**Kick-off: sewer inspection crawler**

Sewer contractors and city drainage crews need to see cracks, roots and bad joints without sending people into the pipe. We will build a tethered, wheeled camera robot that drives in from a manhole and sends back live pictures. Plan for 300 a year. It is a premium product: reliability underground comes before cost.

**The pipe.** It works in round pipes from 400 mm bore. In bores of 400 to 700 mm the lens must sit within 15 mm of the pipe's axis. The operator must be able to look straight ahead and square at any part of the wall without turning the vehicle, with a known scale in the picture, and must see behind when reversing. The crawler brings its own light.

**Driving.** At least 25 m/min on the level, 35 degree slopes, and debris 40 mm high passing underneath. It must turn in large pipes.

**Handling.** At most 25 kg. It goes down through a 600 mm manhole opening on a rope and should land on its wheels.

**Existing reel and tether.** 120 m, four cores, 1.9 ohm for the loop, 66 V isolated from earth. The crawler is rated at 425 W. Pictures and commands share the power cores. The tether's rated pull is 2,900 N, and the crew must be able to drag a dead crawler out with it.

**Environment.** IP68 at 10 m of water, grit, sewage, and air up to 45 °C. A leak must be noticed before water reaches the electronics. A knock against a pipe edge must not break the camera or whatever carries it, and the camera must hold its position with the power off.

**Making it.** We have our own machining and assembly shop. Around us are the usual suppliers for castings, sheet metal, mouldings, printed parts, heat treatment, grinding, coatings, circuit boards and catalogue components.

# The design

**Standing in a round pipe**

The smallest pipe sets the cross-section. I choose four 220 mm tyres, 320 mm over their outsides, with the tread ending 143 mm from the centre plane. In a 400 mm bore they stand on those edges, so the pipe's axis lies √(200² − 143²) = 140 mm above the tyres' lowest line. In a 700 mm bore it lies at 319 mm. The lens therefore has to travel from about 140 to 320 mm.

Tracks would grip soft silt better, but in a round pipe they run on their edges, and grit gets into them. I stay with wheels on a 300 mm wheelbase. A small driven wheel of 126 mm in the middle of each side pulls the crawler over a hump between the large ones.

**Finding the wheel that grips**

At the 25 kg limit a 35 degree slope asks 245 N × sin 35° = 141 N. Turning on the spot asks more. With a friction of 0.7 the tyres resist with about 0.7 × 245 N × 0.15 m = 26 N m. Over a track of 253 mm that is 102 N a side, or 11 N m at the axles.

Six small motors would be simple, but each would hold a sixth of the torque, and in slime often only one wheel grips. So each side gets one 90 W gear motor and a train of five spur gears. The motor gives 7 N m at 93 rpm. A 2:1 bevel pair makes that about 13 N m at 46 rpm, with 22 N m at peak. Both sides together push 2 × 13 / 0.11 = 236 N.

The gears are module 1.5 with 50 teeth, so axles and idlers stand 75 mm apart. If one wheel takes the whole peak, a tooth carries 22 / 0.0375 = 587 N, which is about 120 MPa at its root and easy for case-hardened steel. The bevel wheel sits on a 12 mm hexagon, 18 mm long. The pinion has its own two bearings, so the gearhead sees torque only. There is no worm here, because a dead crawler must roll when it is pulled.

**The hull**

At 300 a year a cast hull would save chips, but pores leak gas and the bores need machining anyway. I mill it from 6061 billet and bore all the seats of a gear train in one set-up. Covers, deck and lift housing are milled too. Axles are turned from 420 stainless, hardened and ground under the seals. Rims are turned, and only the tyres justify moulds. The tether's M12 eye screws into a blind boss on the tail, so its thread needs no seal.

**Raising the lens without tipping it**

A column of one stage needs at least its stroke in closed length. With 180 mm of stroke on a deck at 167 mm it would stand 347 mm high, and the roof of the 400 mm pipe is at 340. More stages would put more sliding seals in the grit. A single arm folds flat but tips the camera. Two arms and two links form a parallelogram, fold forward and keep the head level. With 250 mm between pivots, level to 70 degrees moves the lens from 142 to 377 mm.

About 3 kg at 250 mm is 7.4 N m, or some 9 with the arms. Two 50 N gas springs should leave no more than 4. A 1.7 N m gear motor drives a 24:1 worm; at roughly one third efficiency that gives 13 N m. The worm's lead angle is under 5 degrees, so it holds without power. The wheel needs teeth only over a sector, which keeps the roof low.

A locked worm would pass every knock into its teeth, so the bronze sector sits on a 12 degree cone of the shaft under 3,900 N from a disc spring. With a friction of 0.13 it slips at 3,900 × 0.0103 / sin 12° × 0.13 = 25 N m, or 26 with the thrust washer's drag, about 120 N at the raised lamp. Two angle sensors, one on each side of the clutch, keep the controller informed after a slip.

**Looking at the wall**

Pan and tilt would need a wide sweep beside the head. I let the whole fork roll endlessly about the pipe's direction and tilt the camera 90 degrees either way between its cheeks, which reaches the wall all round. A slip ring carries the wires. Each axis has a 2 W motor at 160 rpm and a 32:1 worm, giving 30 degrees a second and 0.6 N m. A 1.9 kg head that is 20 mm out of balance would ask 0.37 N m. These wheels slip too, at about 1.3 N m, and a pin stops the tilt at 95 degrees.

The camera is a bought 10x block behind a sapphire window. Two parallel laser dots, 54 mm apart, give the scale. Four LEDs sit round the lens, and a twin lamp above lights the distance. A second camera with two lamps looks back. A 14 mm stainless rod loop runs ahead of the head.

**Water, wires and service**

Body and head are filled with dry gas at about 0.5 bar and have pressure sensors, so a leak shows as a falling reading down to 5 m of water. Deeper, the water outweighs the gas, comes in and makes the reading rise. Rotating shafts have two-way lip seals on hardened tracks, and most fixed joints have O-rings. Lamp and carrier share a third room with a test valve. Water at 10 m pushes each lamp glass with 0.1 MPa × 1,385 mm² = 139 N; the reflector's foot then stands on the housing.

At 8.5 A the tether drops 16 V, which leaves 50 V and 425 W. A bought converter makes 24 V. Loads outside the hull have their own converters or a fuse, so a short there does not stop the drives. One cable hangs in a loop between the lift's links, 295 mm long and 20 more than it needs with the arms level. Leads from the deck have plugs and enough slack to stand the deck beside the body.

Assembly runs from the axles outward: axles and gears, motors on dowels, idlers and covers, seal carriers, main board, the finished deck, then lift, carrier and lamp, head, guard and wheels. Wheels and head come off from outside, without opening the hull.

**Against the brief**

The model that follows lacks two things asked for here: the wheels' brakes, and a leak warning for deep water and the lamp's room. Both, the changes to guard, tether eye and wheel finish, and the buyer's answer on the lens, hold up its release.

- Pipe from 400 mm: met. The tyres fit from about 361 mm, and the folded lamp tops out at 271 mm.
- Lens on the axis: met while looking ahead. It is 2 mm off at 400 mm and can be centred up to about 800 mm. Missed while looking square at the wall, when the window swings out 37 mm from the tilt axis. I ask the buyer whether 15 mm may hold for the view ahead only; otherwise the head must grow.
- View, scale, rear view: met by layout ahead and behind; missed square at the wall, where the guard's legs hide a strip on each side (at 400 mm the rod runs 44 mm from the window). They must be led out of that view. Picture and light to be tested.
- 25 m/min: met, 32 at the motor's rated speed.
- 35 degrees: force met, with 95 N left for tether drag. Grip to be tested: the slope alone needs a friction of 0.7, and tether drag adds to it. That is more than I assumed for turning, so corundum grit is moulded into the face of the tyres' treads.
- Turning: 11 of 13 N m at a friction of 0.7. A grit-faced tread asks more, and above 0.8 it draws on the 22 N m peak; to be tested on rough concrete.
- 40 mm of debris: met, 47 under the middle wheels and 62 under the hull.
- 25 kg: to be weighed. The budget is 21.2 kg, but with so many solid milled parts I estimate up to about 24.2, which leaves 0.8 for brakes.
- 600 mm opening, landing on wheels: missed as one operation. Hanging level, the crawler needs about 770 mm. Through 600 mm the crawler must hang nose down with the lift folded (419 mm across the diagonal) and meets the ground guard first. A second rope on the deck's front lugs must pull it level below the opening; to be tried in a shaft.
- 425 W: not shown, even without the wheels' brakes. With 6.5 A for each drive motor and every other load at its limit, 408 W at 95 % efficiency would be 429 W. I limit the drive motors to 6.4 A each, which makes it 16.8 A × 24 V = 403 W, or 424 W from the tether. The last watt can't cover the small converters' losses and the scatter of the current limits; both have to be worked out and taken off the drives. What the wheels' brakes draw while released still has to come off the drives.
- Pictures and commands on the power cores: a bought video encoder and power-line modem carry them; to be tested over 120 m.
- 2,900 N: met for a straight pull; the eye is rated at 340 kg, or 3,335 N. Missed where the tether turns up the shaft: at 45 degrees DIN 580 allows 240 kg, or 2,354 N. It needs an M16 eye and a boss to suit.
- Dragging it out dead: the wheels can be back-driven, but the brakes asked for below add at least 141 N, and 141 N × 120 m = 17 kJ of heat; force and heat to be tested. A low obstacle may fold the lift, which is then pushed back by hand.
- IP68 at 10 m: to be tested.
- Grit, sewage, reliability: not shown. Rims, spacers, small hubs and seal carriers are bare aluminium with stainless screws and must be anodised; the life of seals and gears has to be worked out, then tried in grit.
- Leak warning: met for body and head down to 5 m of water; missed deeper, where water enters as the reading changes, and for the lamp's room, which has no sensor. All three rooms need a sensor and gas above the water's 0.98 bar; seals, relief plugs and lamp front have to be worked out for it.
- Knocks: the raised lift yields to about 120 N from ahead or behind (from ahead at full height by only about 7 degrees), but not to a knock from the side, nor to one from ahead when it is folded level; arms and neck have to be worked out for both, then tested. An 8 mm guard would bend at some 100 N across its tip, a quarter of the wheels' peak push of 2 × 22 / 0.11 = 400 N. The 14 mm rod would take 100 × (14 / 8)³ = 536 N, but only with 264 MPa of yield; annealed 304 is sure of some 205, or 416 N, so a harder bar must be specified. The guard's bracket reaches up the nose wall, so that at 400 N two of its four M5 screws take 400 × 286 / 46 / 2 = 1,243 N each.
- Holding without power: met for lift and head by the worms, up to the clutches' slip; missed for the wheels. They have no brake, so on a slope the tether must hold the crawler. Uphill of the manhole it can't, and the crawler rolls back at the crew: each drive motor needs a spring-applied brake that holds over 141 × 0.11 / 2 = 7.8 N m at the axles and slips when dragged; room for it has to be found.
- 45 °C: to be tested. I estimate 92 and 98 °C at the LEDs against 110, and still air could use up that margin.
- Cost: not costed.

The rim and hub screws have a short grip and rely on threadlocker, so they belong on the service list.

design.py (build123d, millimetres) builds the pieces and their assembly, and ends with product, the parts list, where each made piece names the folder of its shop programs. Its other words: bodies: what moves as one, the first standing still; joins: how the copies of a body hold; joints: a tree, each at 0 in the pose drawn; loops: pins that close a linkage; couples: gears, screws, belts and cables; rolls: how it runs on the floor; cables: drawn only; order: each copy with the way it comes from, and how far; show: about six seconds of the product at work; along: threaded on before the wire is fixed; yearly: how many are made in a year; spec: the ratings, loads, sizes and flows of such a product; drives: what moves each axis; tools: tool points with their payload. Part 1 of 5:

FILE: design.py
"""Sewer inspection crawler: six driven axles, a parallel lift, a twin lamp and a roll-and-tilt zoom head.

The nose points to -y and the robot's left side to +x. Pieces on an axle or on the lift are drawn along z, measured from
the robot's middle plane; pieces of the carrier, lamp and head are drawn with z pointing ahead and y up.
"""
import math
from functools import cache

from build123d import *

# Threads and screw heads
PITCH = {2: 0.4, 2.5: 0.45, 3: 0.5, 4: 0.7, 5: 0.8, 6: 1, 8: 1.25, 12: 1.75}
CLEAR = {2: 2.4, 2.5: 2.9, 3: 3.4, 4: 4.5, 5: 5.5, 6: 6.6}
CAP_HEAD = {2: 3.8, 2.5: 4.5, 3: 5.5, 4: 7, 5: 8.5, 6: 10}
BUTTON_HEAD = {4: 7.6, 5: 9.5, 6: 10.5}
HEX_KEY = {2: 1.5, 2.5: 2, 3: 2.5, 4: 3, 5: 4, 6: 5}
SUNK_HEAD = 2.24  # countersunk head over thread diameter, ISO 10642
LEAD_IN = 0.5
SLIP = 0.03  # taken off a shaft for a slip fit
PRESS = 0.01  # interference of a tight bearing seat, K7 or k5; the long shafts' k5 seats, seals and bushes are drawn at size
SLIDE = 0.01  # play of the ring whose load stands still, H7 or g6: it goes in by hand, so that no bearing is pressed through its balls
TRACK = 0.08  # taken off a lip seal's track, h11, so that a bearing passes over it freely
PIN_PRESS = 0.02  # taken off the hole of an m6 pin
END_FLOAT = 0.2  # left behind an axle's outer bearing, so that the stack never preloads the pair
EDGE_BREAK = 0.3  # on the bare edges of the body and its covers, which are too long to be tumbled; cut but not drawn
STRETCH = 0.98  # a tyre's bore over its rim
GROOVE = {2: (2.6, 1.5), 1.5: (2.1, 1.15)}  # O-ring cord: width and depth of its groove
UP, DOWN = (Align.CENTER, Align.CENTER, Align.MIN), (Align.CENTER, Align.CENTER, Align.MAX)

# Body
AXLE_Z = 110
WHEELBASE = 300
AXLES = (-WHEELBASE / 2, 0, WHEELBASE / 2)
IDLERS = (-WHEELBASE / 4, WHEELBASE / 4)
BODY_X, BODY_Y, BODY_H = 60, 207, 48  # half width, half length over the horns, half height
BODY_TOP = AXLE_Z + BODY_H
HORN_CHAMFER, HORN_ROOT_X, HORN_TIP_X = 21, 42, 48
NOSE_Y = 184  # end walls; the tail repeats the nose
BELLY_Z, TUNNEL_X, BELLY_CHAMFER = 82, 45, 10
ROOM_X, ROOM_Y, ROOM_R = 44, 170, 12  # motor room
FLOOR_Z, LEDGE_Z, PILLAR_X, BAY_Y = 85.5, 130, 36, (85, 130)
GEAR_ROOM_X, GEAR_ROOM_R = 49, 40.5
WALL_POCKETS, WALL_POCKET_X = [(20, 66, 91, 117, 8.5), (170, 181, 91, 129, 5.2)], 39.5  # behind the gears, between and beyond the seats
COVER_T, COVER_CHAMFER = 8, 4
COVER_X = BODY_X + COVER_T
COVER_SCREWS = [(s * y, t * z) for y, z in ((37.5, 37), (112.5, 37), (186, 35)) for s in (-1, 1) for t in (-1, 1)]
TETHER_SOCKET, BODY_VALVE, BODY_PLUG = (20, 108), (-7, 108), (-25, 108)  # on the tail
ANCHOR_Z, ANCHOR_BOSS = 142, (16, 17)  # half width and height of the boss under the tether's eye
EYE_BOLTS = {8: (13, 20, 20, 36, 36), 12: (20.5, 30, 30, 54, 53)}  # DIN 580: thread length, collar, ring inside and outside, height

# Wheel drives
AXLE_D, GEAR_SEAT_D = 15, 16
BEVEL_HEX, BEVEL_HEX_D, BEVEL_HEX_L = 12, 13.7, 18  # a hexagon takes a side's whole torque: 60 MPa on its flats at 22 N m
BEVEL_PLAY = 0.1  # taken off that hexagon, as the bought wheel's broached bore scatters; the wheel's set screw takes it up
AXLE_BEARING = (AXLE_D, 32, 9)  # 6002
IDLER_BEARING = (10, 26, 8)  # 6000
LIP_SEAL = (AXLE_D, 26, 7)
INNER_BEARING_X = GEAR_ROOM_X - AXLE_BEARING[2]
GEAR_X, GEAR_W, GEAR_MODULE, GEAR_TEETH, GEAR_BACKLASH = 51, 8, 1.5, 50, 0.12
IDLER_BEARING_X, IDLER_PAD_D, IDLER_PIN = 52, 14, (10, 24)
OUTER_BEARING_X, TRACK_X, SEAL_X, HUB_X, HUB_FACE_X = 64, 73.5, 73.7, 83, 100
HUB_CONE, HUB_HEX, HUB_HEX_D = 15, 11, 12.6  # a cone leads the seal on and centres the hub; a hexagon drives it
HUB_WASHER = (6.4, 17, 3)
GEAR_KEY, GEAR_KEY_X = (5, 12), 57.3  # width, length; DIN 6885 A; two keys share each gear's torque
KEY_DEPTH = {5: (3, 2.3)}  # in the shaft, in the hub
CARRIER_SPIGOT_D, CARRIER_FLANGE_D, CARRIER_BOSS_D, CARRIER_PCD, CARRIER_FLANGE_T, CARRIER_END_X = 40, 56, 38, 48, 4, 82
CARRIER_RING_X = 65
BEVEL_MODULE, BEVEL_TEETH, PINION_TEETH, BEVEL_FACE = 1.5, 30, 15, 8
MOTOR_X, BEVEL_BACK, PINION_BACK = 11, 28, 24.5  # the bevel pair's apex, and its mounting distances
BEVEL_SCREW = 22  # set screw, from the apex
PINION_BEARING, PINION_WEB = (15, 28, 7), 7  # a pair of 6902, with the bracket's web between them
PINION_SEATS = (PINION_BACK, PINION_BACK + PINION_BEARING[2] + PINION_WEB)
BRACKET_Y, BRACKET_T, BRACKET_L, BRACKET_TOP, BRACKET_R = 24, 24.5, 40, 136, 21.5
BRACKET_SCREWS, BRACKET_PINS = ([(s * 40, -BRACKET_Y - y) for s in (-1, 1) for y in ys] for ys in ((5, BRACKET_L - 5), [BRACKET_L / 2]))
BRACKET_PIN = (4, 12)
HEAT_BOSS, BRIDGE_X, BRIDGE_Y, GAP_PAD_T, GAP_PAD_FITTED = (24, 16), 7.5, 52, 1.5, 1.2  # a boss on each bracket cools its motor's bridge
DRIVE_MOTOR = dict(d=42, gear=45, can=75, boss=28, pcd=35, m=4, screws=4, shaft=10, out=22)

# Wheels
BEAD_SQUEEZE = 1.5  # the rim halves clamp the bead
TYRE_R, TYRE_IN_X, TYRE_SHOULDER_X, TYRE_OUT_X, TYRE_FACE_R = 110, 110, 143, 160, 78
TREAD_GROOVES, TREAD_DEPTH, TREAD_GROOVE_W, TREAD_RIB = 26, 6, 9, (123, 131)
RIM_LIP_R, RIM_SEAT_R, RIM_WALL = 69, 66.5, 2
RIM_WEB_X, RIM_WEB_T, DISH_R, DISH_X, DISH_T, RIM_HOLE_D = 140, 3, 43, 127, 4, 24
INNER_LIP_R, INNER_SEAT_R, INNER_WEB_X, INNER_RING_R = 88, 85.5, 130, 58
RIM_PCD, HUB_PCD, RIM_PLAY = 105, 39, 0.1
RIM_POCKETS, SPACER_POCKETS = (52, 40, 8, 7.5), (20.2, 66, 8.4, 40)  # between the screws: radius, degrees, width and depth
SPACER_D, SPACER_STEP_D, SPACER_STEP_X, SPACER_X, SPACER_SPIGOT_D = 52, 58, 112, 76, 30
SMALL_TYRE_R, SMALL_RIM_R, SMALL_TYRE_X, SMALL_GROOVES, SMALL_RIB = 63, 44, 80, 16, (85, 89)
SMALL_WEB_PCD, SMALL_WEB_HOLE = 46, 16

# Deck and lift housing
DECK_T, DECK_CHAMFER = 9, 2
DECK_TOP = BODY_TOP + DECK_T
CORNER_SCREWS = [(s * 49, t * 177) for s in (-1, 1) for t in (-1, 1)]
SIDE_SCREWS, STRIP_SCREWS = ([(s * 54.5, y) for s in (-1, 1)] for y in (-123.5, -48.5))
FLANGE_SCREWS = [(s * 54.5, 31) for s in (-1, 1)]
TOE_SCREWS = [(s * 51, -82.5) for s in (-1, 1)]
HOUSING_SCREWS = [(s * x, y) for x, y in ((23.3, -66), (23.3, -12), (34, 36), (36, 90), (30, 159)) for s in (-1, 1)]
DECK_RELIEF, WIRE_SLOT_Y, TROUGH_X, TROUGH_FLOOR = 5, 104, 14.5, 160
FLANGE_TOP, FLANGE_Y, HOUSING_REAR_Y = 173, -12, 168
STRIP_X, STRIP_TOP = 45, 170  # ahead of FLANGE_Y the flange's edge is thinner, under the links
PURGE_Y = 8
# A three-legged bridle hooks into the lowering eye and the deck's two lugs: they stand round the centre of mass, so that the crawler hangs level and lands on its wheels
LOWERING_EYE_Z, LOWERING_PAD, LUG, LUG_R, LUG_HOLE = 211, (11, 7), (77, -105), 11, 11
HOUSING_PINS, HOUSING_PIN, HOUSING_PIN_OUT = [(34, 24), (-23.3, -75)], (4, 12), 4  # with the pillows' dowels they set the worm on its wheel's plane
REAR_BLOCK_X, REAR_BLOCK_Y, ROOF_Z, REAR_BLOCK_CHAMFER = 58, 97, 232, 13
MIDDLE_X, MIDDLE_Y, SLOPE_Y = 40, 8, (17, 50)
SNOUT_X, SNOUT_Y, SNOUT_Z, SNOUT_CHAMFER = 28, -88, 214, 7
TURRET_X, TURRET_Y, TURRET_Z, GLAND_Z, TURRET_BORE_Y = 16, (117, 144), 255, 244, 132
BOSS_D, BOSS_X = 36, 48
PLATE_T, PLATE_Z, PLATE_SCREWS = 4, (174, 206), [(s * 23, z) for s in (-1, 1) for z in (178.5, 201.5)]
INDICATORS = [(s * 10.5, 190) for s in (-1, 1)]
GASKET_T, GASKET_FITTED = 1, 0.8  # under each indicator's flange
TAIL_X, TAIL_Z, TAIL_L, TAIL_LAMP_X, TAIL_SCREW_X = 36, (168, 191), 29, 18, 30
TAIL_AXIS_Z = sum(TAIL_Z) / 2
TAIL_WIRES_Z = TAIL_AXIS_Z + 1.5

# Lift
PIVOT_Y, PIVOT_Z, ARM_L, ARM_ANGLE = 61, 211, 250, 58
LINK_OFFSET = (-42, -30)
LIFT_RANGE = (-ARM_ANGLE, 70 - ARM_ANGLE)  # level to 70 degrees: 235 of rise
ARM_X, ARM_T, ARM_HUB_T, ARM_KNEE, ARM_WEB, ARM_ELBOW, ARM_LEG = 50, 10, 14, 68, (18, 34.5), 186, 22
ARM_HUB_R, ARM_EYE_R, ARM_CLAMP = 14, 7.5, 16
CROSS_V, CROSS_U, CROSS_T, CROSS_SCREWS = 30, (116, 172), 8, (139.5, 166.5)
LINK_X, LINK_T, LINK_W, LINK_SLOT, LINK_HOLE, LINK_NOTCH = 55, 5, 14, (141, 205), 133, 84
PIVOT_D, END_PLAY = 6, 0.1  # the gas springs' eyes
JOURNAL_D, BUSH_D, BUSH_FLANGE, SLEEVE_BORE, LINK_PLAY = 8, 10, (14, 1), 5.2, 0.2  # each pivot of arms and links is a clamped sleeve in a bush
SPRING_X, SPRING_EYE_T, SPRING_FOOT, SPRING_ON_ARM = 41, 6, (-162, 178), (26, 70)
SPRING_TUBE, SPRING_ROD, SPRING_NECK, SPRING_BODY, SPRING_COLLAR, SPRING_FULL, SPRING_ROD_END = 16, 6, 14, 127, 22, 258, 141
CLEVIS_W, CLEVIS_Y, CLEVIS_SCREWS, CLEVIS_SEAT, CLEVIS_FOOT = 16, (-170, -140), [(-4, -145), (4, -145)], 1, 3
LIFT_BEARING, LIFT_BEARING_X, LIFT_SEAL = (17, 26, 5), 33, (17, 28, 7)  # 6803
LIFT_SHAFT_X, ARM_SEAT_D, ARM_KEY, ARM_KEY_X = 61, 15, (5, 10), 55.3
LIFT_MODULE, LIFT_TEETH, LIFT_WORM_D, LIFT_WHEEL_W, LIFT_WORM_L = 2, 24, 24, 14, 28  # 4.8 degrees of lead
SECTOR_TEETH, SECTOR_MIDDLE = 7, -145  # the wheel has teeth only where the worm reaches, so that it fits under the roof
# The lift's wheel is a slip clutch: a disc spring of 3900 N holds it on a ground cone, which also sets it on the worm's plane. It slips at about 26 N m, 120 N at the lamp
LIFT_CONE, LIFT_CONE_D, LIFT_CONE_X = 12, 18.4, (-6, 4)  # half angle, small end, and both ends from the middle plane
LIFT_HUB_R, LIFT_BOSS_R, LIFT_BORE = 16.5, 14, (18.6, 23)
THRUST_WASHER, LIFT_PLATE, LIFT_SPRING, LIFT_SPRING_FREE, LIFT_SPRING_FITTED = (18, 32, 1.5), (18.2, 36, 2.5), (18.3, 35.5, 2), 2.8, 2.35
LIFT_THREAD, LIFT_THREAD_X, LIFT_RELIEF, LIFT_NUT = (18, 0.75), (-25, -12), (16.5, 3), (27, 10)  # the nut: across flats, length
LIFT_PLATE_X = LIFT_WHEEL_W / 2 + THRUST_WASHER[2]
LIFT_NUT_X = LIFT_PLATE_X + LIFT_PLATE[2] + LIFT_SPRING_FITTED
LIFT_MAGNET, GLUE_GAP = (25, 30, 4), 0.1  # one on the wheel and one on the nut: the controller knows both angles after a slip
WORM_Z = PIVOT_Z - (LIFT_MODULE * LIFT_TEETH + LIFT_WORM_D) / 2
WORM_BEARING = (12, 28, 8)  # 7001, angular contact, face to face
PILLOW_Y, PILLOW_T, PILLOW_SCREW_X, PILLOW_SEAT, PILLOW_R, PILLOW_EAR = 20, 11, 21, 1.5, 17, 6
PILLOW_POST, PILLOW_TOE, TOE_SCREW = (10, 30), 9.5, 5  # toes beside the worm hold the pillow against its thrust
PILLOW_PIN = (3, 10)
LIFT_MOTOR_Y, LIFT_BRACKET_T, WORM_END, WORM_SCREWS = 9, 8, 42, (34.5, 39)
LIFT_MOTOR = dict(d=32, gear=34, can=46, boss=16, pcd=26, m=3, screws=4, shaft=6, out=20)
LIFT_READER = (14, 7.5)  # on each pillow's post: across the worm, and along it

# Carrier and lamp
HEAD_Z, CARRIER_Y = 354, -120
CARRIER_X, CARRIER_D, CARRIER_LOW_D, CARRIER_R, CARRIER_BLOCK = 40, 45, 31.5, 34, (31, 70)
CARRIER_POCKET, CARRIER_CHAMFER, CARRIER_GLAND_Y, CARRIER_DUCT_Z = (45, 66), 2, 49, -17
CARRIER_HOLLOW = (26, 240, 10.4, 18)  # in the back of its ring: radius, degrees, width and depth
LAMP_Z, LAMP_Y, LAMP_W, LAMP_H, LAMP_D, LAMP_PITCH = 455, -123, 118, 56, 31, 55
LAMP_SEAT = LAMP_Z - LAMP_H / 2 - HEAD_Z
LAMP_BEZEL_T, LAMP_SCREW_X, LAMP_FOOT_SCREWS, LAMP_FOOT_T = 7, 55.8, [(-12, -36), (12, -36)], 6
LAMP_OPENING, LAMP_RECESS, CUP_R, LAMP_BOARD_Z, LAMP_PIN_X = 40, 1.6, 9, -11.1, 43.5
LAMP_GLASS_D, LAMP_GLASS_T, REFLECTOR_D, REFLECTOR_T = 42, 3, 44.2, 10  # each glass seals on its rim, in a gland that its reflector closes
REFLECTOR_Z, FOAM_RING, FOAM_FITTED = -9, (37, 43, 3), 2  # a foam ring holds each reflector off the board and takes up the stack's scatter
REFLECTOR_FOOT, FOOT_PLAY = 7, 0.3  # more than the glass scatters; water pushes glass and reflector back by this play, until the foot stands on the housing's floor
LAMP_VALVE = (0, -2)  # the test port of lamp and carrier
BOARD_T = 1.6
THERMAL_PAD_T, LAMP_FLOOR_Z = 0.5, LAMP_BOARD_Z - 0.4  # the pad is squeezed under the lamp's board

# Head: z is measured ahead from the tilt axis
TILT_Y = -260
CARRIER_FACE = TILT_Y - CARRIER_Y
SOCKET_D, SOCKET_BOSS_D, SOCKET_L, SOCKET_FLANGE_T, SOCKET_PILOT_D, SOCKET_PCD, NECK_D, LOCK_Z = 62, 40, 23, 5, 36, 52, 28, -124
LOCK_LAND_D, LOCK_LAND_Z, KEY_PIN, KEY_PIN_Z = 30, -128, (3, 6), -119  # the bore is wider at the lock screws, so that the O-ring passes them untouched
ROLL_BEARING, ROLL_SEAL, ROLL_BEARING_Z = (20, 32, 7), (25, 35, 7), (-104.5, -89)  # 6804
SMALL_BEARING, TILT_SEAL, GRIT_LIP = (12, 21, 5), (12, 18, 4.5), 0.8  # 6801; a lip seal behind a lip of the fork, on a hardened track
RING_MAGNET, MAGNET_SEAT_D = (18.1, 24, 4), 18
NECK_TAIL_Z, NECK_RING_Z, NECK_BORE, ROLL_BOSS_D, ROLL_BOSS_Z = -142, -135.5, 6, 44, -114.5
HEAD_X, HEAD_H, HEAD_FLAT, CHEEK_X, SPLIT_X = 58, 40, 25.5, 33, 48
FORK_BACK, FORK_ROOT, COVER_END, FORK_FRONT, BACK_PLATE_T = -82, -55, 33, 43, 6
FORK_CHAMFER, BACK_CHAMFER = 4, 1.2
BASE_ROOM, BASE_FLOOR = (44, 30), -58
CHEEK_ROOM, CHEEK_FLOOR_X, CHEEK_PAD_X = (26.5, -76, 27), 38, 43.5
CHEEK_SCREWS = [(s * 34.5, z) for s in (-1, 1) for z in (-76.5, -24.5, 27.5)]
BACK_SCREWS = [(x, s * 35.5) for s in (-1, 1) for x in (-34, 0, 34)]
PAD_X, PAD_H, PAD_T, PAD_SCREWS = (35, 53), 34, 3.5, [(46.5, -14), (46.5, 14)]
HEAD_VALVE_X, HEAD_PLUG_X, PORT_Z = 20, -12, -70
HEAD_MODULE, HEAD_TEETH, HEAD_WORM_D, HEAD_WHEEL_W, HEAD_WORM_L = 0.8, 32, 10, 5, 11
# Each head wheel is a slip clutch: a disc spring of 748 N presses it between a shoulder and a keyed plate, and it slips at about 1.3 N m
CLUTCH_D, CLUTCH_PITCH, CLUTCH_FLATS, CLUTCH_END, CLUTCH_THREAD, CLUTCH_PLATE_T = 10, 0.75, 8.5, 7.5, 3.8, 1
DISC_SPRING, DISC_FREE, DISC_FITTED, CLUTCH_NUT = (10.2, 20, 0.8), 1.35, 0.95, (14, 2.5)
HEAD_CENTRES = (HEAD_MODULE * HEAD_TEETH + HEAD_WORM_D) / 2
HEAD_MOTOR = dict(d=16, gear=11, can=19, boss=5, pcd=11, m=2, screws=2, shaft=3, out=16)
HEAD_MOTOR_X, HEAD_FOOT, HEAD_FOOT_TOP, HEAD_FOOT_SCREWS = -13.5, 3.5, 0.5, [(-19, 13), (-26, 13)]  # along the worm
BLOCK_BEARING, BLOCK_FLANGE = (5, 13, 4), (15, 1)  # a pair of F695 carries each worm, and its thrust both ways
BLOCK_X, BLOCK_R, BLOCK_FOOT = (11, 22.5), 8, (15, 31)
BLOCK_SCREWS, BLOCK_PINS, BLOCK_PIN = [(19, 15.8), (19, 23.2)], [(19, 11.3), (19, 27.7)], (2.5, 8)
ROLL_WORM_Z, TILT_WORM_X = -71, CHEEK_PAD_X + HEAD_FOOT
HEAD_BOARD_HOLES = [(s * 17, z) for s in (-1, 1) for z in (-50, -24)]
READER_R, ROLL_READER_R = 19, 22  # an angle reader's screw from the shaft
TRUNNION_X, TRUNNION_SCREW_X, TRUNNION_RING_X, TRUNNION_BORE = 19.5, 23, 27.5, 7
RING_LEAD = 13.3  # mouth of the 30 degree cones that lead the trunnions' O-rings in
TILT_STOP, TILT_STOP_R, TILT_STOP_TIP, TILT_STOP_X = 95, 15.5, 4, 29  # a pin of the fork runs in an arc in the barrel's side
TILT_STOP_D, TILT_STOP_RING_X, TILT_STOP_PRESS = 6, 36, 5  # it seals with an O-ring, and is tight behind it
BARREL_X, BARREL_R, BARREL_FRONT, BARREL_BACK, BARREL_RECESS = 31, 39.5, 31, -32, 5
BEZEL_X, BEZEL_R, BEZEL_T, WINDOW_D, WINDOW_T, WINDOW_Z = 29.5, 38.5, 7, 40, 4, 33.1
WINDOW_RING_Z, HOOD, HOOD_FITTED = 35.35, (22.5, 28, 2), 1.5  # the window seals on its rim; a foam hood keeps the LEDs' light from the lens
BEZEL_SCREWS = [(s * 15.5, t * 32.5) for s in (-1, 1) for t in (-1, 1)]
HEAD_LEDS = [(s * 19, t * 19.3) for s in (-1, 1) for t in (-1, 1)]
POINTERS = [(0, -27), (0, 27)]  # two parallel lasers, whose dots are the gauge for cracks and joints
LASER, COLLIMATOR = (4, 8), (7, 6.5)
# Each laser is glued in a ball, which swivels 5 degrees in its seat. With the bezel in a jig, both are aimed at marks 54 apart at 3 m and clamped
LASER_BALL, LASER_BALL_Z, LASER_FRONT, LASER_HOLE = 6, 32.6, 34.7, 4.6
LASER_CLAMP, CLAMP_T, CLAMP_SEAT, CLAMP_SLOT, CLAMP_SCREW_X = [(8.5, -4.5, 1), (8.5, 1.9, 1), (4, 2.9)], 1, 4.8, 2.4, 6
CAMERA_SOCKET, LED_PLUG, LASER_PLUGS = (-8, 10), (-17.2, 10), [(0, 19), (0, -19)]  # each laser's socket lies across the lens from it
LED_BOARD_HOLES, MODULE_SCREWS, MODULE_EAR_Z = [(-22, -8), (22, 8)], [(0, -25), (0, 25)], 20

# Guard
GUARD_Z, GUARD_ROD, GUARD_BEND, GUARD_NOSE_R = 102, 14, 28, 120
GUARD_SOCKET = 14.7  # takes the bent loop's scatter in width; the clamp screws press each leg onto its socket's floor
GUARD_PATH, GUARD_TIP = [(26, -186), (26, -240), (79, -284), (79, -444)], (0, -487)
GUARD_BLOCK_L, GUARD_WALL, GUARD_TOP, GUARD_CLAMPS = 21, 12, 117, (-190, -199)
GUARD_TONGUE, GUARD_SCREWS = (19, 146), [(s * 10, z) for s in (-1, 1) for z in (100, 138)]  # the tongue's half width and top; it carries the upper screws

# Electrics
MAIN_BOARD, MAIN_HOLES, MAIN_STANDOFF = (86, 164), [(s * 39.5, y) for s in (-1, 1) for y in IDLERS], 12
MAIN_BOARD_Z = LEDGE_Z + MAIN_STANDOFF
MAIN_PLUGS = {"supply": (-22, 81), "right motor": (-4, 81), "head": (18, 81), "left motor": (11, -81), "brake": (-22, -81),
              "indicators": (-29, 30), "lift reader": (-17, 30), "wheel reader": (-17, 22), "encoder": (-3, 30), "tail": (13, 30), "lift motor": (27, 30)}
MICRO_FIT_PEGS = {"right motor": 4.7, "left motor": 4.7, "head": 7.7}  # between a socket's pegs; the motors have 8 ways and the head 10, so that their leads can't be swapped
HEAD_PLUGS = {"slip ring": (0, -59), "roll motor": (11, -59), "tilt motor": (-11, -59), "roll reader": (-9, -47.5), "camera": (-4, -17), "tilt reader": (9, -17)}
BRAKE_SPOT, BRAKE_PAD_D, BRAKE_RESISTOR, BRAKE_HOLE = (0, -130), 32, (16, 21, 5), 5.3  # under the deck, which cools it
BRICK, BRICK_Y, BRICK_FLANGE, BRICK_STANDOFF = (58, 37, 12), 134, 1.5, 18
BRICK_HOLES = [(s * 34, BRICK_Y + t * 12) for s in (-1, 1) for t in (-1, 1)]


def polar(r, degrees):
    return r * math.cos(math.radians(degrees)), r * math.sin(math.radians(degrees))


def ring_of(pcd, count, start=0):
    return [polar(pcd / 2, start + 360 * k / count) for k in range(count)]


def both(points):
    """A half outline on +x, followed by its mirror image."""
    return [*points, *[(-p[0], *p[1:]) for p in reversed(points)]]


def frame(origin, x, z):
    return Plane(origin, x_dir=x, z_dir=z).location


def seats(face, at, spots):
    """Places on the face that looks along `face`; the spots give the other two coordinates, in x, y, z order."""
    i = "XYZ".index(face[1])
    normal = tuple(int(face[0] + "1") * (k == i) for k in range(3))
    return [frame((*s[:i], at, *s[i:]), (0, 1, 0) if i == 0 else (1, 0, 0), normal) for s in spots]


# Where the groups stand
SIDES = [Location(), Rot(0, 0, 180)]  # left, right: the right drive is the left one turned end for end
SIDE = frame((0, 0, AXLE_Z), (0, 1, 0), (1, 0, 0))
LIFT = frame((0, PIVOT_Y, PIVOT_Z), (0, 1, 0), (1, 0, 0)) * Rot(0, 0, 90 - ARM_ANGLE)
LINK = Pos(0, *LINK_OFFSET) * LIFT
ARM_TOP, LINK_TOP = (LIFT * Pos(0, ARM_L, 0)).position, (LINK * Pos(0, ARM_L, 0)).position
SPRING_TOP = (LIFT * Pos(*SPRING_ON_ARM, 0)).position
CARRIER = frame((0, CARRIER_Y, HEAD_Z), (1, 0, 0), (0, -1, 0))
LAMP = frame((0, LAMP_Y, LAMP_Z), (1, 0, 0), (0, -1, 0))
HEAD = frame((0, TILT_Y, HEAD_Z), (1, 0, 0), (0, -1, 0))
# A head drive: x along the worm, y toward its wheel, z away from the face that carries it
ROLL_DRIVE = Pos(0, -HEAD_CENTRES, ROLL_WORM_Z)
TILT_DRIVE = frame((TILT_WORM_X, HEAD_CENTRES, 0), (0, 0, 1), (1, 0, 0))


# Sketches and cuts that many pieces share
def outline(points, plane=Plane.XY):
    """A closed sketch; a third number rounds that corner."""
    with BuildSketch() as flat:
        Polygon(*[p[:2] for p in points])
        for x, y, r in (p for p in points if len(p) > 2):
            fillet(flat.vertices().sort_by_distance((x, y, 0))[0], r)
    return plane * flat.sketch


def panel(x0, x1, y0, y1, r=0, plane=Plane.XY):
    return outline([(x, y, r) if r else (x, y) for x, y in ((x0, y0), (x1, y0), (x1, y1), (x0, y1))], plane)


def prism(sketch, axis, start, end, mode=Mode.ADD):
    """Extrudes a sketch between two coordinates: drawn in (y, z) for X, (x, z) for Y and (x, y) for Z."""
    plane = {"X": Plane.YZ.offset(start), "Y": Plane.XZ.offset(-start), "Z": Plane.XY.offset(start)}[axis]
    way = Vector(*(float(a == axis) for a in "XYZ"))
    return extrude(plane * sketch, end - start, dir=way, mode=mode)


def section(points):
    """Half the section of a round piece, as (radius, z); a third number chamfers that corner."""
    corners = []
    for before, p, after in zip(points[-1:] + points, points, points[1:] + points[:1]):
        here = Vector(p[:2])
        corners += [here + (Vector(q[:2]) - here).normalized() * p[2] for q in (before, after)] if len(p) > 2 and p[2] else [here]
    return Face(Wire.make_polygon([(c.X, 0, c.Y) for c in corners]))


def sink(*points):
    add(Solid.revolve(section(list(points)), 360, Axis.Z), mode=Mode.SUBTRACT)


def point_of(d):
    return d / 2 / math.tan(math.radians(70))


def drilled(d, depth):
    sink((0, 0), (d / 2, 0), (d / 2, -depth), (0, -depth - point_of(d)))


def tapped(m, depth, pitch=None):
    """A blind thread, with the tap drill running on below it."""
    pitch = pitch or PITCH[m]
    core, deep = m - pitch, depth + 1.5 * pitch + 0.2
    sink((0, 0), (m / 2, 0), (m / 2, -depth), (core / 2, -depth), (core / 2, -deep), (0, -deep - point_of(core)))


def bored(*steps, lead=0):
    """Flat-bottomed steps (diameter, depth), widest first, with a lead-in at the mouth."""
    points, top = [(0, 0)] + [(steps[0][0] / 2 + lead, 0)] * bool(lead), -lead
    for d, depth in steps:
        points += [(d / 2, top), (d / 2, -depth)]
        top = -depth
    sink(*points, (0, top))


def countersunk(m, depth, below=0):
    head, hole = SUNK_HEAD * m / 2, CLEAR[m] / 2
    mouth = [(1.25 * m, 0), (1.25 * m, 1.25 * m - head - below)] if below else [(head, 0)]
    sink((0, 0), *mouth, (hole, hole - head - below), (hole, -depth), (0, -depth))


def arc_pocket(r, degrees, width, depth):
    """A curved slot about z, with its middle on +x."""
    with BuildSketch() as slot:
        SlotArc(Edge.make_circle(r, start_angle=-degrees / 2, end_angle=degrees / 2), width)
    add(Solid.extrude(slot.face(), (0, 0, -depth)), mode=Mode.SUBTRACT)


def hexagon(across_flats, start, end, mode=Mode.ADD):
    with BuildSketch() as flat:
        RegularPolygon(across_flats / 2, 6, major_radius=False)
    prism(flat.sketch, "Z", start, end, mode)


def ring_lead():
    sink((0, 0), (RING_LEAD / 2, 0), (RING_LEAD / 2 - 1, -1 / math.tan(math.radians(30))), (0, -1 / math.tan(math.radians(30))))


def ring_groove(path, cord):
    """The sketch of an O-ring's groove along the edge of `path`."""
    half = GROOVE[cord][0] / 2
    edge = path.faces()[0].outer_wire()
    return Face(edge.offset_2d(half), [edge.offset_2d(-half)])


def shaft_groove(r, z, cord):
    """Section points of an O-ring's groove in a shaft, with z rising."""
    width, depth = GROOVE[cord]
    return [(r, z - width / 2), (r - depth, z - width / 2), (r - depth, z + width / 2), (r, z + width / 2)]


def keyseat(d, z, key, side=1):
    """Mills the seat of a key into the +x or -x side of a shaft that lies along z."""
    width, length = key
    with BuildSketch() as slot:
        with Locations((0, z)):
            SlotOverall(length, width, rotation=90)
    prism(slot.sketch, "X", side * (d / 2 - KEY_DEPTH[width][0]), side * (d / 2 + 1), Mode.SUBTRACT)


def keyway(d, width, start, end, side=1):
    prism(panel(0, side * (d / 2 + KEY_DEPTH[width][1]), -width / 2, width / 2), "Z", start, end, Mode.SUBTRACT)


def drive_hexagon(across_flats, start, end, play=SLIP):
    """Mills six flats on an axle."""
    with BuildSketch() as flats:
        Circle(AXLE_D / 2)
        RegularPolygon((across_flats - play) / 2, 6, major_radius=False, mode=Mode.SUBTRACT)
    prism(flats.sketch, "Z", start, end, Mode.SUBTRACT)


def flank(module, teeth, backlash):
    """One flank of a 20 degree involute tooth, root to tip, as (radius, degrees from the tooth's middle)."""
    pitch = module * teeth / 2
    base, root, tip = pitch * math.cos(math.radians(20)), pitch - 1.25 * module, pitch + module
    involute = lambda r: math.tan(a := math.acos(min(base / r, 1))) - a
    half = (math.pi * module / 2 - backlash) / 2 / pitch + involute(pitch)
    start = max(root, base)
    radii = [root] * (root < base) + [start + (tip - start) * (k / 5) ** 1.4 for k in range(6)]
    return [(r, math.degrees(half - involute(r))) for r in radii]


@cache
def toothed(module, teeth, backlash):
    """A spur gear's outline, with a tooth on +x."""
    side, step = flank(module, teeth, backlash), 360 / teeth
    (root, wide), (tip, _) = side[0], side[-1]
    with BuildSketch() as gear:
        with BuildLine():
            for k in range(teeth):
                rising, falling = ([polar(r, k * step + s * a) for r, a in side] for s in (-1, 1))
                for points in (rising, falling):
                    if len(points) > 6:
                        Line(*points[:2])
                    Spline(*points[-6:])
                ThreePointArc(rising[-1], polar(tip, k * step), falling[-1])
                ThreePointArc(falling[0], polar(root, (k + 0.5) * step), polar(root, (k + 1) * step - wide))
        make_face()
    return gear.sketch


def worm_wheel_teeth(module, teeth, worm_d, reach):
    """Cuts right-handed teeth at the worm's lead angle into a blank; a tooth lies on +x at z = 0."""
    twist = math.degrees(reach * module / worm_d / (module * teeth / 2))
    face = Pos(0, 0, -reach) * Rot(0, 0, -twist) * toothed(module, teeth, 0.12 * module).faces()[0]
    add(Solid.extrude_linear_with_rotation(face, (0, 0, 0), (0, 0, 2 * reach), 2 * twist), mode=Mode.INTERSECT)


def worm_gap(module, teeth, worm_d, face):
    """The tooth gap on +x that a right-handed worm of one start generates in its wheel: it wraps round the worm, so that the flanks touch along a line."""
    pitch, r, slope = module * teeth / 2, worm_d / 2, math.tan(math.radians(20))

    def contact(side, z, u):
        """Where the worm's flank, at u from its axis, touches the wheel in the plane z."""
        reach = math.hypot(u, z)
        y = side * (math.pi * module / 4 + 0.02 * module - (reach - r) * slope) + module / 2 * math.atan2(z, u)
        along = (u - r) / (side * slope * u / reach + module / 2 * z / reach ** 2)
        return Vector(pitch + r - u, along, z).rotate(Axis.Z, math.degrees((y - along) / pitch))

    sections = []
    for z in (k * (face + 1) / 4 for k in range(-2, 3)):
        low, high = math.sqrt((r + 0.8 * module) ** 2 - z ** 2), r - 1.6 * module
        a, b = ([contact(side, z, low + (high - low) * k / 4) for k in range(5)] for side in (-1, 1))
        root = (a[0] + b[0]) / 2 + Vector(0, 0, 0.5).cross(b[0] - a[0])
        sections.append(Wire([Edge.make_spline(a[::-1]), Edge.make_three_point_arc(a[0], root, b[0]), Edge.make_spline(b), Edge.make_line(b[-1], a[-1])]))
    return Solid.make_loft(sections)


def worm_thread(module, d, length, phase=0):
    """Cuts a single right-handed start of 20 degree flanks; its groove crosses +x at z = phase."""
    lead, slope = math.pi * module, math.tan(math.radians(20))
    root, over = d / 2 - 1.25 * module, d / 2 + 1.1 * module
    half = lambda r: lead / 4 + (r - d / 2) * slope + 0.03 * module
    groove = section([(root, -half(root)), (over, -half(over)), (over, half(over)), (root, half(root))])
    turn = Solid.sweep(groove, Wire([Edge.make_helix(lead, lead, d / 2)]), is_frenet=True)
    turns = math.ceil(length / 2 / lead) + 1
    for k in range(-turns, turns):
        add(Pos(0, 0, phase + k * lead) * turn, mode=Mode.SUBTRACT)


# ---------------------------------------------------------------- Body and wheel drives
def body_profile():
    corner = [(BODY_Y - HORN_CHAMFER, -BODY_H), (BODY_Y, HORN_CHAMFER - BODY_H), (BODY_Y, BODY_H - HORN_CHAMFER), (BODY_Y - HORN_CHAMFER, BODY_H)]
    return outline(both(corner))


def gear_room(more=0):
    """The five gears' room, grown by `more`."""
    with BuildSketch() as room:
        with Locations(*[(y, 0) for y in AXLES + IDLERS]):
            Circle(GEAR_ROOM_R + more)
        fillet([v for v in room.vertices() if abs(v.Y) > 1], 8)
    return room.sketch


def deck_ring_path():
    return panel(-ROOM_X - 3.5, ROOM_X + 3.5, -ROOM_Y - 3.5, ROOM_Y + 3.5, ROOM_R + 3.5)


@cache
def make_body():
    on_side = Pos(0, AXLE_Z)
    with BuildPart() as body:
        prism(on_side * body_profile(), "X", -BODY_X, BODY_X)
        prism(panel(-TUNNEL_X, TUNNEL_X, 0, BELLY_Z), "Y", -BODY_Y, BODY_Y, Mode.SUBTRACT)
        for end in (-1, 1):
            recess = both([(HORN_ROOT_X, end * NOSE_Y, 6.5), (HORN_TIP_X, end * BODY_Y), (HORN_TIP_X, end * (BODY_Y + 1))])
            prism(outline(recess), "Z", 0, BODY_TOP, Mode.SUBTRACT)
            reach = BODY_Y - NOSE_Y
            ramp = [(end * (NOSE_Y - BELLY_CHAMFER), BELLY_Z), (end * BODY_Y, BELLY_Z + BELLY_CHAMFER + reach), (end * BODY_Y, BELLY_Z)]
            prism(outline(ramp), "X", -TUNNEL_X, TUNNEL_X, Mode.SUBTRACT)
        half, high = ANCHOR_BOSS
        boss = both([(half + 7, NOSE_Y - 1), (half + 7, NOSE_Y), (half, NOSE_Y, 6.5), (half, NOSE_Y + high)])
        prism(outline(boss), "Z", ANCHOR_Z - half, BODY_TOP)
        # motor room, with pillars behind the bearings and pins
        prism(panel(-ROOM_X, ROOM_X, -ROOM_Y, ROOM_Y, ROOM_R), "Z", LEDGE_Z, BODY_TOP, Mode.SUBTRACT)
        prism(panel(-PILLAR_X, PILLAR_X, -ROOM_Y, ROOM_Y, 8.5), "Z", FLOOR_Z, LEDGE_Z, Mode.SUBTRACT)
        for end in (-1, 1):
            prism(panel(-ROOM_X, ROOM_X, end * BAY_Y[0], end * BAY_Y[1], 8.5), "Z", FLOOR_Z, LEDGE_Z, Mode.SUBTRACT)
        prism(ring_groove(deck_ring_path(), 2), "Z", BODY_TOP - GROOVE[2][1], BODY_TOP, Mode.SUBTRACT)
        for s, face in ((1, "+X"), (-1, "-X")):
            prism(on_side * gear_room(), "X", s * GEAR_ROOM_X, s * BODY_X, Mode.SUBTRACT)
            prism(on_side * ring_groove(gear_room(3), 2), "X", s * (BODY_X - GROOVE[2][1]), s * BODY_X, Mode.SUBTRACT)
            for near, far, *rest in WALL_POCKETS:
                for end in (-1, 1):
                    prism(panel(end * near, end * far, *rest), "X", s * WALL_POCKET_X, s * GEAR_ROOM_X, Mode.SUBTRACT)
            with Locations(*seats(face, s * GEAR_ROOM_X, [(y, AXLE_Z) for y in IDLERS])):
                Cylinder(IDLER_PAD_D / 2, IDLER_BEARING_X - GEAR_ROOM_X, align=UP)
            with Locations(*seats(face, s * IDLER_BEARING_X, [(y, AXLE_Z) for y in IDLERS])):
                bored((IDLER_PIN[0] - PIN_PRESS, IDLER_BEARING_X - INNER_BEARING_X), lead=LEAD_IN)
            with Locations(*seats(face, s * GEAR_ROOM_X, [(y, AXLE_Z) for y in AXLES])):
                bored((AXLE_BEARING[1] + SLIDE, AXLE_BEARING[2]), (27, GEAR_ROOM_X - PILLAR_X), lead=LEAD_IN)
            with Locations(*seats(face, s * BODY_X, [(y, AXLE_Z + z) for y, z in COVER_SCREWS])):
                tapped(4, 9.2)
        with Locations(*seats("+Z", BODY_TOP, CORNER_SCREWS + SIDE_SCREWS + STRIP_SCREWS)):
            tapped(4, 9.2)
        with Locations(*seats("+Z", BODY_TOP, FLANGE_SCREWS)):
            tapped(4, 11.2)
        with Locations(*seats("+Z", LEDGE_Z, [(x, t * y) for x, y in BRACKET_SCREWS for t in (-1, 1)])):
            tapped(4, 9.2)
        with Locations(*seats("+Z", LEDGE_Z, [(x, t * y) for x, y in BRACKET_PINS for t in (-1, 1)])):
            drilled(BRACKET_PIN[0] - PIN_PRESS, 8)
        with Locations(*seats("+Z", LEDGE_Z, MAIN_HOLES)):
            tapped(3, 7)
        with Locations(*seats("-Y", -NOSE_Y, GUARD_SCREWS)):
            tapped(5, 9.2)
        with Locations(*seats("+Y", NOSE_Y + high, [(0, ANCHOR_Z)])):  # blind, so that the eye needs no seal
            tapped(12, 23.3)
        for m, spot in ((20, TETHER_SOCKET), (8, BODY_VALVE), (8, BODY_PLUG)):
            with Locations(*seats("+Y", NOSE_Y, [spot])):
                bored((m, NOSE_Y - ROOM_Y + 1))
    return body.part


@cache
def make_gear_cover():
    with BuildPart() as cover:
        prism(body_profile(), "Z", BODY_X, COVER_X)
        rise = COVER_CHAMFER / math.tan(math.radians(30))
        bevel = outline([(0, COVER_X - rise), (0, COVER_X), (-COVER_CHAMFER, COVER_X)], Plane.XZ)
        for end in (0, 180):  # the three edges of each horn are bevelled
            for turn, y in ((0, 0), (45, BODY_H - HORN_CHAMFER), (-45, HORN_CHAMFER - BODY_H)):
                extrude(Rot(0, 0, end) * Pos(BODY_Y, y) * Rot(0, 0, turn) * bevel, BODY_H, both=True, mode=Mode.SUBTRACT)
        with BuildSketch() as relief:  # lightened inside, round the pads
            add(gear_room())
            with Locations(*[(y, 0) for y in AXLES]):
                Circle(CARRIER_FLANGE_D / 2, mode=Mode.SUBTRACT)
            with Locations(*[(y, 0) for y in IDLERS]):
                Circle(IDLER_PAD_D / 2, mode=Mode.SUBTRACT)
        prism(relief.sketch, "Z", BODY_X, COVER_X - 2.5, Mode.SUBTRACT)
        with Locations(*seats("-Z", BODY_X, [(y, 0) for y in IDLERS])):
            bored((IDLER_PIN[0] + SLIP, 4.5), lead=LEAD_IN)
        with Locations(*seats("+Z", COVER_X, [(y, 0) for y in AXLES])):
            bored((CARRIER_SPIGOT_D, COVER_T), lead=0.8)
            with PolarLocations(CARRIER_PCD / 2, 4, 45):
                tapped(3, 4.8)
        with Locations(*seats("+Z", COVER_X, COVER_SCREWS)):
            countersunk(4, COVER_T)
    return cover.part


@cache
def make_seal_carrier():
    spigot, flange, boss = (CARRIER_SPIGOT_D - SLIP) / 2, CARRIER_FLANGE_D / 2, CARRIER_BOSS_D / 2
    seat = (AXLE_BEARING[1] + SLIDE) / 2
    back, top, shoulder, lip = BODY_X + 1.5, COVER_X + CARRIER_FLANGE_T, OUTER_BEARING_X + AXLE_BEARING[2] + END_FLOAT, SEAL_X + LIP_SEAL[2]
    with BuildPart() as carrier:
        revolve(section([
            (seat, back, LEAD_IN), (spigot, back, LEAD_IN), *shaft_groove(spigot, CARRIER_RING_X, 1.5), (spigot, COVER_X), (flange, COVER_X),
            (flange, top, 0.5), (boss, top), (boss, CARRIER_END_X, 1), (AXLE_D / 2 + 0.5, CARRIER_END_X), (AXLE_D / 2 + 0.5, lip),  # grit lip
            (LIP_SEAL[1] / 2, lip), (LIP_SEAL[1] / 2, shoulder, LEAD_IN), (seat, shoulder)]), Axis.Z)
        with Locations(*seats("+Z", top, ring_of(CARRIER_PCD, 4, 45))):
            bored((CLEAR[3], CARRIER_FLANGE_T))
    return carrier.part


def on_cone(r):
    """The point of a hub's cone that has the radius r."""
    return r, HUB_X + ((AXLE_D - TRACK) / 2 - r) / math.tan(math.radians(HUB_CONE))


HEX_X = on_cone(HUB_HEX_D / 2)[1]


def axle(inner_end):
    """From its inner end: bearing seat, collar, gear seat, bearing seat, seal track, cone and hexagon."""
    r, seat, track, tip = AXLE_D / 2, (GEAR_SEAT_D - SLIP) / 2, (AXLE_D - TRACK) / 2, HUB_FACE_X - 1
    revolve(section([*inner_end, (r, GEAR_ROOM_X), (9.5, GEAR_ROOM_X), (9.5, GEAR_X), (seat, GEAR_X), (seat, OUTER_BEARING_X - 0.2, 0.3), (r, OUTER_BEARING_X - 0.2), (r, TRACK_X - 0.3),
                     (track, TRACK_X), on_cone(track), on_cone(HUB_HEX_D / 2), (HUB_HEX_D / 2, tip, 1), (0, tip)]), Axis.Z)
    drive_hexagon(HUB_HEX, HEX_X, tip)
    for side in (1, -1):
        keyseat(GEAR_SEAT_D, GEAR_KEY_X, GEAR_KEY, side)
    with Locations((0, 0, tip)):
        tapped(6, 13.5)


def hub_bore():
    """Cuts the seat that fits an axle's end: cone, relief and hexagon."""
    relief = HUB_HEX_D / 2 + 0.1
    sink((0, HUB_X), on_cone((AXLE_D - TRACK) / 2), on_cone(relief), (relief, HEX_X + 0.7), (0, HEX_X + 0.7))
    hexagon(HUB_HEX, HEX_X, HUB_FACE_X, Mode.SUBTRACT)


@cache
def make_axle():
    with BuildPart() as shaft:
        axle([(0, INNER_BEARING_X), (AXLE_D / 2, INNER_BEARING_X, LEAD_IN)])
    return shaft.part


@cache
def make_drive_axle():
    corners, back = BEVEL_HEX_D / 2, MOTOR_X + BEVEL_BACK
    with BuildPart() as shaft:
        axle([(0, back - BEVEL_HEX_L), (corners, back - BEVEL_HEX_L, 1), (corners, back), (AXLE_D / 2, back, 0.3)])
        drive_hexagon(BEVEL_HEX, back - BEVEL_HEX_L, back, BEVEL_PLAY)
    return shaft.part


def spur_blank(hub):
    """A rim and a thin web with six holes, on a hub given from its outside to its bore."""
    rim, tip, web, face = GEAR_MODULE * GEAR_TEETH / 2 - 5.5, GEAR_MODULE * (GEAR_TEETH / 2 + 2), GEAR_X + 2.5, GEAR_X + GEAR_W
    revolve(section([(tip, GEAR_X), (tip, face), (rim, face), (rim, web), (hub[0][0], web), *hub]), Axis.Z)
    with Locations(*seats("+Z", web, ring_of(rim + hub[0][0], 6, 30))):
        bored((rim - hub[0][0] - 3, web - GEAR_X))


def spur_teeth():
    prism(toothed(GEAR_MODULE, GEAR_TEETH, GEAR_BACKLASH), "Z", GEAR_X - 1, OUTER_BEARING_X + 1, Mode.INTERSECT)


@cache
def make_axle_gear():
    bore, step = GEAR_SEAT_D / 2, OUTER_BEARING_X - 0.6
    with BuildPart() as gear:
        spur_blank([(13, step), (10.8, step), (10.8, OUTER_BEARING_X), (bore, OUTER_BEARING_X), (bore, GEAR_X, LEAD_IN)])
        for side in (1, -1):
            keyway(GEAR_SEAT_D, GEAR_KEY[0], GEAR_X, OUTER_BEARING_X, side)
        spur_teeth()
    return gear.part

@cache
def make_idler_gear():
    seat, face = (IDLER_BEARING[1] - PRESS) / 2, GEAR_X + GEAR_W
    with BuildPart() as gear:
        spur_blank([(16, face), (seat, face, LEAD_IN), (seat, IDLER_BEARING_X), (11, IDLER_BEARING_X), (11, GEAR_X)])
        spur_teeth()
    return gear.part


@cache
def make_motor_bracket():
    """Drawn on the motor's face: z toward the bevel pair, y up. It holds the pinion's bearings, and hangs from a shelf that is dowelled to the body."""
    ledge, ear, top = LEDGE_Z - AXLE_Z, ROOM_X - 0.2, BRACKET_TOP - AXLE_Z
    seat, face = PINION_BEARING[1] + SLIDE, BRACKET_Y + BRACKET_T
    with BuildPart() as bracket:
        with BuildSketch() as plate:
            add(panel(-ear, ear, ledge, top))
            add(panel(-MOTOR_X - BRACKET_R, -MOTOR_X + BRACKET_R, 0, ledge))
            with Locations((-MOTOR_X, 0)):
                Circle(BRACKET_R)
        prism(plate.sketch, "Z", 0, BRACKET_T)
        with BuildSketch() as shelf:
            add(panel(-ear, ear, ledge, top))
            with Locations((-MOTOR_X, 0)):
                Circle(DRIVE_MOTOR["d"] / 2 + 0.5, mode=Mode.SUBTRACT)
        prism(shelf.sketch, "Z", BRACKET_T - BRACKET_L, 0)
        with BuildSketch() as boss:
            with Locations((-BRIDGE_X, face - BRIDGE_Y)):
                Rectangle(*HEAT_BOSS)
        prism(boss.sketch, "Y", top, MAIN_BOARD_Z - GAP_PAD_FITTED - AXLE_Z)
        with Locations((-MOTOR_X, 0, BRACKET_T)):
            bored((seat, PINION_BACK + PINION_BEARING[2] - BRACKET_Y), (24, BRACKET_T), lead=0.3)
            with PolarLocations(DRIVE_MOTOR["pcd"] / 2, 4, 45):
                bored((CLEAR[4], BRACKET_T))
        with Locations(*seats("-Z", 0, [(-MOTOR_X, 0)])):  # the motor's pilot shares the rear seat
            bored((seat, face - PINION_SEATS[1]), lead=0.3)
        for d, spots in ((CLEAR[4], BRACKET_SCREWS), (BRACKET_PIN[0] + SLIP, BRACKET_PINS)):
            with Locations(*seats("+Y", top, [(x, y + face) for x, y in spots])):
                bored((d, top - ledge))
    return bracket.part


# ---------------------------------------------------------------- Wheels
@cache
def make_wheel_spacer():
    r, step, spigot = SPACER_D / 2, SPACER_STEP_D / 2, (SPACER_SPIGOT_D - SLIP) / 2
    skirt, well = CARRIER_BOSS_D / 2 + 3, RIM_HOLE_D / 2
    with BuildPart() as spacer:
        revolve(section([
            (skirt, SPACER_X), (r, SPACER_X, 0.5), (r, SPACER_STEP_X), (step, SPACER_STEP_X, 1), (step, DISH_X, 0.5), (spigot, DISH_X), (spigot, DISH_X + 1.8, LEAD_IN),
            (well, DISH_X + 1.8), (well, HUB_FACE_X), (0, HUB_FACE_X), (0, HUB_X), (skirt, HUB_X)]), Axis.Z)
        hub_bore()
        with Locations(*seats("+Z", DISH_X, ring_of(HUB_PCD, 3, 90))):
            tapped(5, 11.5)
        with Locations((0, 0, DISH_X)), PolarLocations(0, 3, 30):
            arc_pocket(*SPACER_POCKETS)
    return spacer.part


@cache
def make_outer_rim():
    lip_x, web, floor, inside = TYRE_OUT_X - 2.5, RIM_WEB_X + RIM_WEB_T, DISH_X + DISH_T, DISH_R - 2.5
    with BuildPart() as rim:
        revolve(section([
            (SPACER_SPIGOT_D / 2, DISH_X, LEAD_IN), (DISH_R - RIM_PLAY / 2, DISH_X, 1), (DISH_R - RIM_PLAY / 2, RIM_WEB_X), (RIM_SEAT_R, RIM_WEB_X, 1), (RIM_SEAT_R, lip_x), (RIM_LIP_R, lip_x),
            (RIM_LIP_R, TYRE_OUT_X, 0.5), (RIM_SEAT_R - RIM_WALL, TYRE_OUT_X, 0.8), (RIM_SEAT_R - RIM_WALL, web, 1.5), (inside, web, 1.5), (inside, floor, 2),
            (RIM_HOLE_D / 2, floor, 0.4), (RIM_HOLE_D / 2, DISH_X + 2), (SPACER_SPIGOT_D / 2, DISH_X + 2)]), Axis.Z)
        with Locations(*seats("+Z", web, ring_of(RIM_PCD, 6, 90)), *seats("+Z", floor, ring_of(HUB_PCD, 3, 90))):
            bored((CLEAR[5], DISH_T))
    return rim.part


@cache
def make_inner_rim():
    lip_x, web, inside = TYRE_IN_X + 2, INNER_WEB_X + RIM_WALL, INNER_SEAT_R - RIM_WALL
    with BuildPart() as rim:
        revolve(section([
            (inside, TYRE_IN_X, 0.8), (INNER_LIP_R, TYRE_IN_X, 0.5), (INNER_LIP_R, lip_x), (INNER_SEAT_R, lip_x), (INNER_SEAT_R, web, 1), (INNER_RING_R, web), (INNER_RING_R, RIM_WEB_X, 0.5),
            (DISH_R, RIM_WEB_X, LEAD_IN), (DISH_R, RIM_WEB_X - 3), (DISH_R + 3, RIM_WEB_X - 3), (DISH_R + 3, INNER_WEB_X + 1, 0.5), (INNER_RING_R + 1, INNER_WEB_X + 1), (INNER_RING_R + 2, INNER_WEB_X),
            (inside, INNER_WEB_X, 1.5)]), Axis.Z)
        with Locations(*seats("+Z", RIM_WEB_X, ring_of(RIM_PCD, 6, 90))):
            bored((5, RIM_WEB_X - INNER_WEB_X))
        with Locations((0, 0, RIM_WEB_X)), PolarLocations(0, 6):
            arc_pocket(*RIM_POCKETS)
    return rim.part


def tread(r, face_r, inner_x, shoulder_x, outer_x, rib, count, depth, width):
    """Grooves that run up the tapered shoulder into the tread, and short ones in its inner edge."""
    with BuildPart(mode=Mode.PRIVATE) as groove:
        prism(outline([(face_r - 6, outer_x), (r - depth, shoulder_x - depth / 2), (r - depth, rib[1]), (r + 1, rib[1]), (r + 1, outer_x)]), "Y", -width, width)
        prism(outline([(face_r - 6, -width / 5), (r + 1, -width / 2), (r + 1, width / 2), (face_r - 6, width / 5)]), "Z", inner_x, outer_x, Mode.INTERSECT)
        prism(panel(r - depth - 1, r + 1, -width / 2, width / 2), "Z", inner_x, rib[0])
    with PolarLocations(0, count):
        add(groove.part, mode=Mode.SUBTRACT)


@cache
def make_tyre():
    lip_x, bead_x, inner_lip_x = TYRE_OUT_X - 2.5, INNER_WEB_X + RIM_WALL - BEAD_SQUEEZE, TYRE_IN_X + 2
    seat, lip, inner_seat, inner_lip = (round(STRETCH * r, 1) for r in (RIM_SEAT_R, RIM_LIP_R, INNER_SEAT_R, INNER_LIP_R))
    with BuildPart() as tyre:
        revolve(section([
            (seat, bead_x), (seat, lip_x), (lip, lip_x), (lip, TYRE_OUT_X), (TYRE_FACE_R, TYRE_OUT_X), (TYRE_R, TYRE_SHOULDER_X), (TYRE_R, TYRE_IN_X),
            (inner_lip, TYRE_IN_X), (inner_lip, inner_lip_x), (inner_seat, inner_lip_x),
            (inner_seat, lip_x - 10), (seat + 10, lip_x - 5), (seat + 6.5, lip_x - 5), (seat + 6, bead_x)]), Axis.Z)  # cored inside
        tread(TYRE_R, TYRE_FACE_R, TYRE_IN_X, TYRE_SHOULDER_X, TYRE_OUT_X, TREAD_RIB, TREAD_GROOVES, TREAD_DEPTH, TREAD_GROOVE_W)
    return tyre.part


@cache
def make_small_hub():
    seat, lip_x = SMALL_RIM_R - 0.03, HUB_FACE_X - 1.5
    with BuildPart() as hub:
        revolve(section([
            (0, HUB_X), (SMALL_RIM_R - 3, HUB_X), (SMALL_RIM_R - 3, SMALL_TYRE_X), (seat, SMALL_TYRE_X, 1), (seat, lip_x), (SMALL_RIM_R + 2, lip_x), (SMALL_RIM_R + 2, HUB_FACE_X),
            (SMALL_RIM_R - 10, HUB_FACE_X, 1), (SMALL_RIM_R - 10, HUB_X + 3), (12, HUB_X + 3), (12, HUB_FACE_X, 1), (0, HUB_FACE_X)]), Axis.Z)
        hub_bore()
        with Locations(*seats("+Z", HUB_X + 3, ring_of(SMALL_WEB_PCD, 6, 30))):
            bored((SMALL_WEB_HOLE, 3))
    return hub.part


@cache
def make_small_tyre():
    lip_x, shoulder, face_r = HUB_FACE_X - 1.5, HUB_FACE_X - 7, SMALL_RIM_R + 10
    with BuildPart() as tyre:
        revolve(section([(SMALL_RIM_R, SMALL_TYRE_X), (SMALL_TYRE_R, SMALL_TYRE_X), (SMALL_TYRE_R, shoulder), (face_r, HUB_FACE_X), (SMALL_RIM_R + 2.1, HUB_FACE_X),
                         (SMALL_RIM_R + 2.1, lip_x), (SMALL_RIM_R, lip_x)]), Axis.Z)
        tread(SMALL_TYRE_R, face_r + 2, SMALL_TYRE_X, shoulder, HUB_FACE_X, SMALL_RIB, SMALL_GROOVES, 4, 6)
    return tyre.part


# ---------------------------------------------------------------- Deck, lift housing and lift drive
WORM_SEATS = [LIFT_MOTOR_Y + LIFT_BRACKET_T / 2, PIVOT_Y - PILLOW_Y - PILLOW_T / 2, PIVOT_Y + PILLOW_Y + PILLOW_T / 2]
PILLOW_X, PILLOW_FOOT, LIFT_MOTOR_END = PILLOW_SCREW_X + 4, DECK_TOP - PILLOW_SEAT - WORM_Z, LIFT_MOTOR_Y - LIFT_MOTOR["gear"] - LIFT_MOTOR["can"]
PILLOW_SCREWS = [(s * PILLOW_SCREW_X, y) for y in (WORM_SEATS[0], PIVOT_Y - PILLOW_Y + TOE_SCREW, PIVOT_Y + PILLOW_Y - TOE_SCREW) for s in (-1, 1)]
PILLOW_PINS = [(s * PILLOW_SCREW_X, y) for y in WORM_SEATS[1:] for s in (-1, 1)]
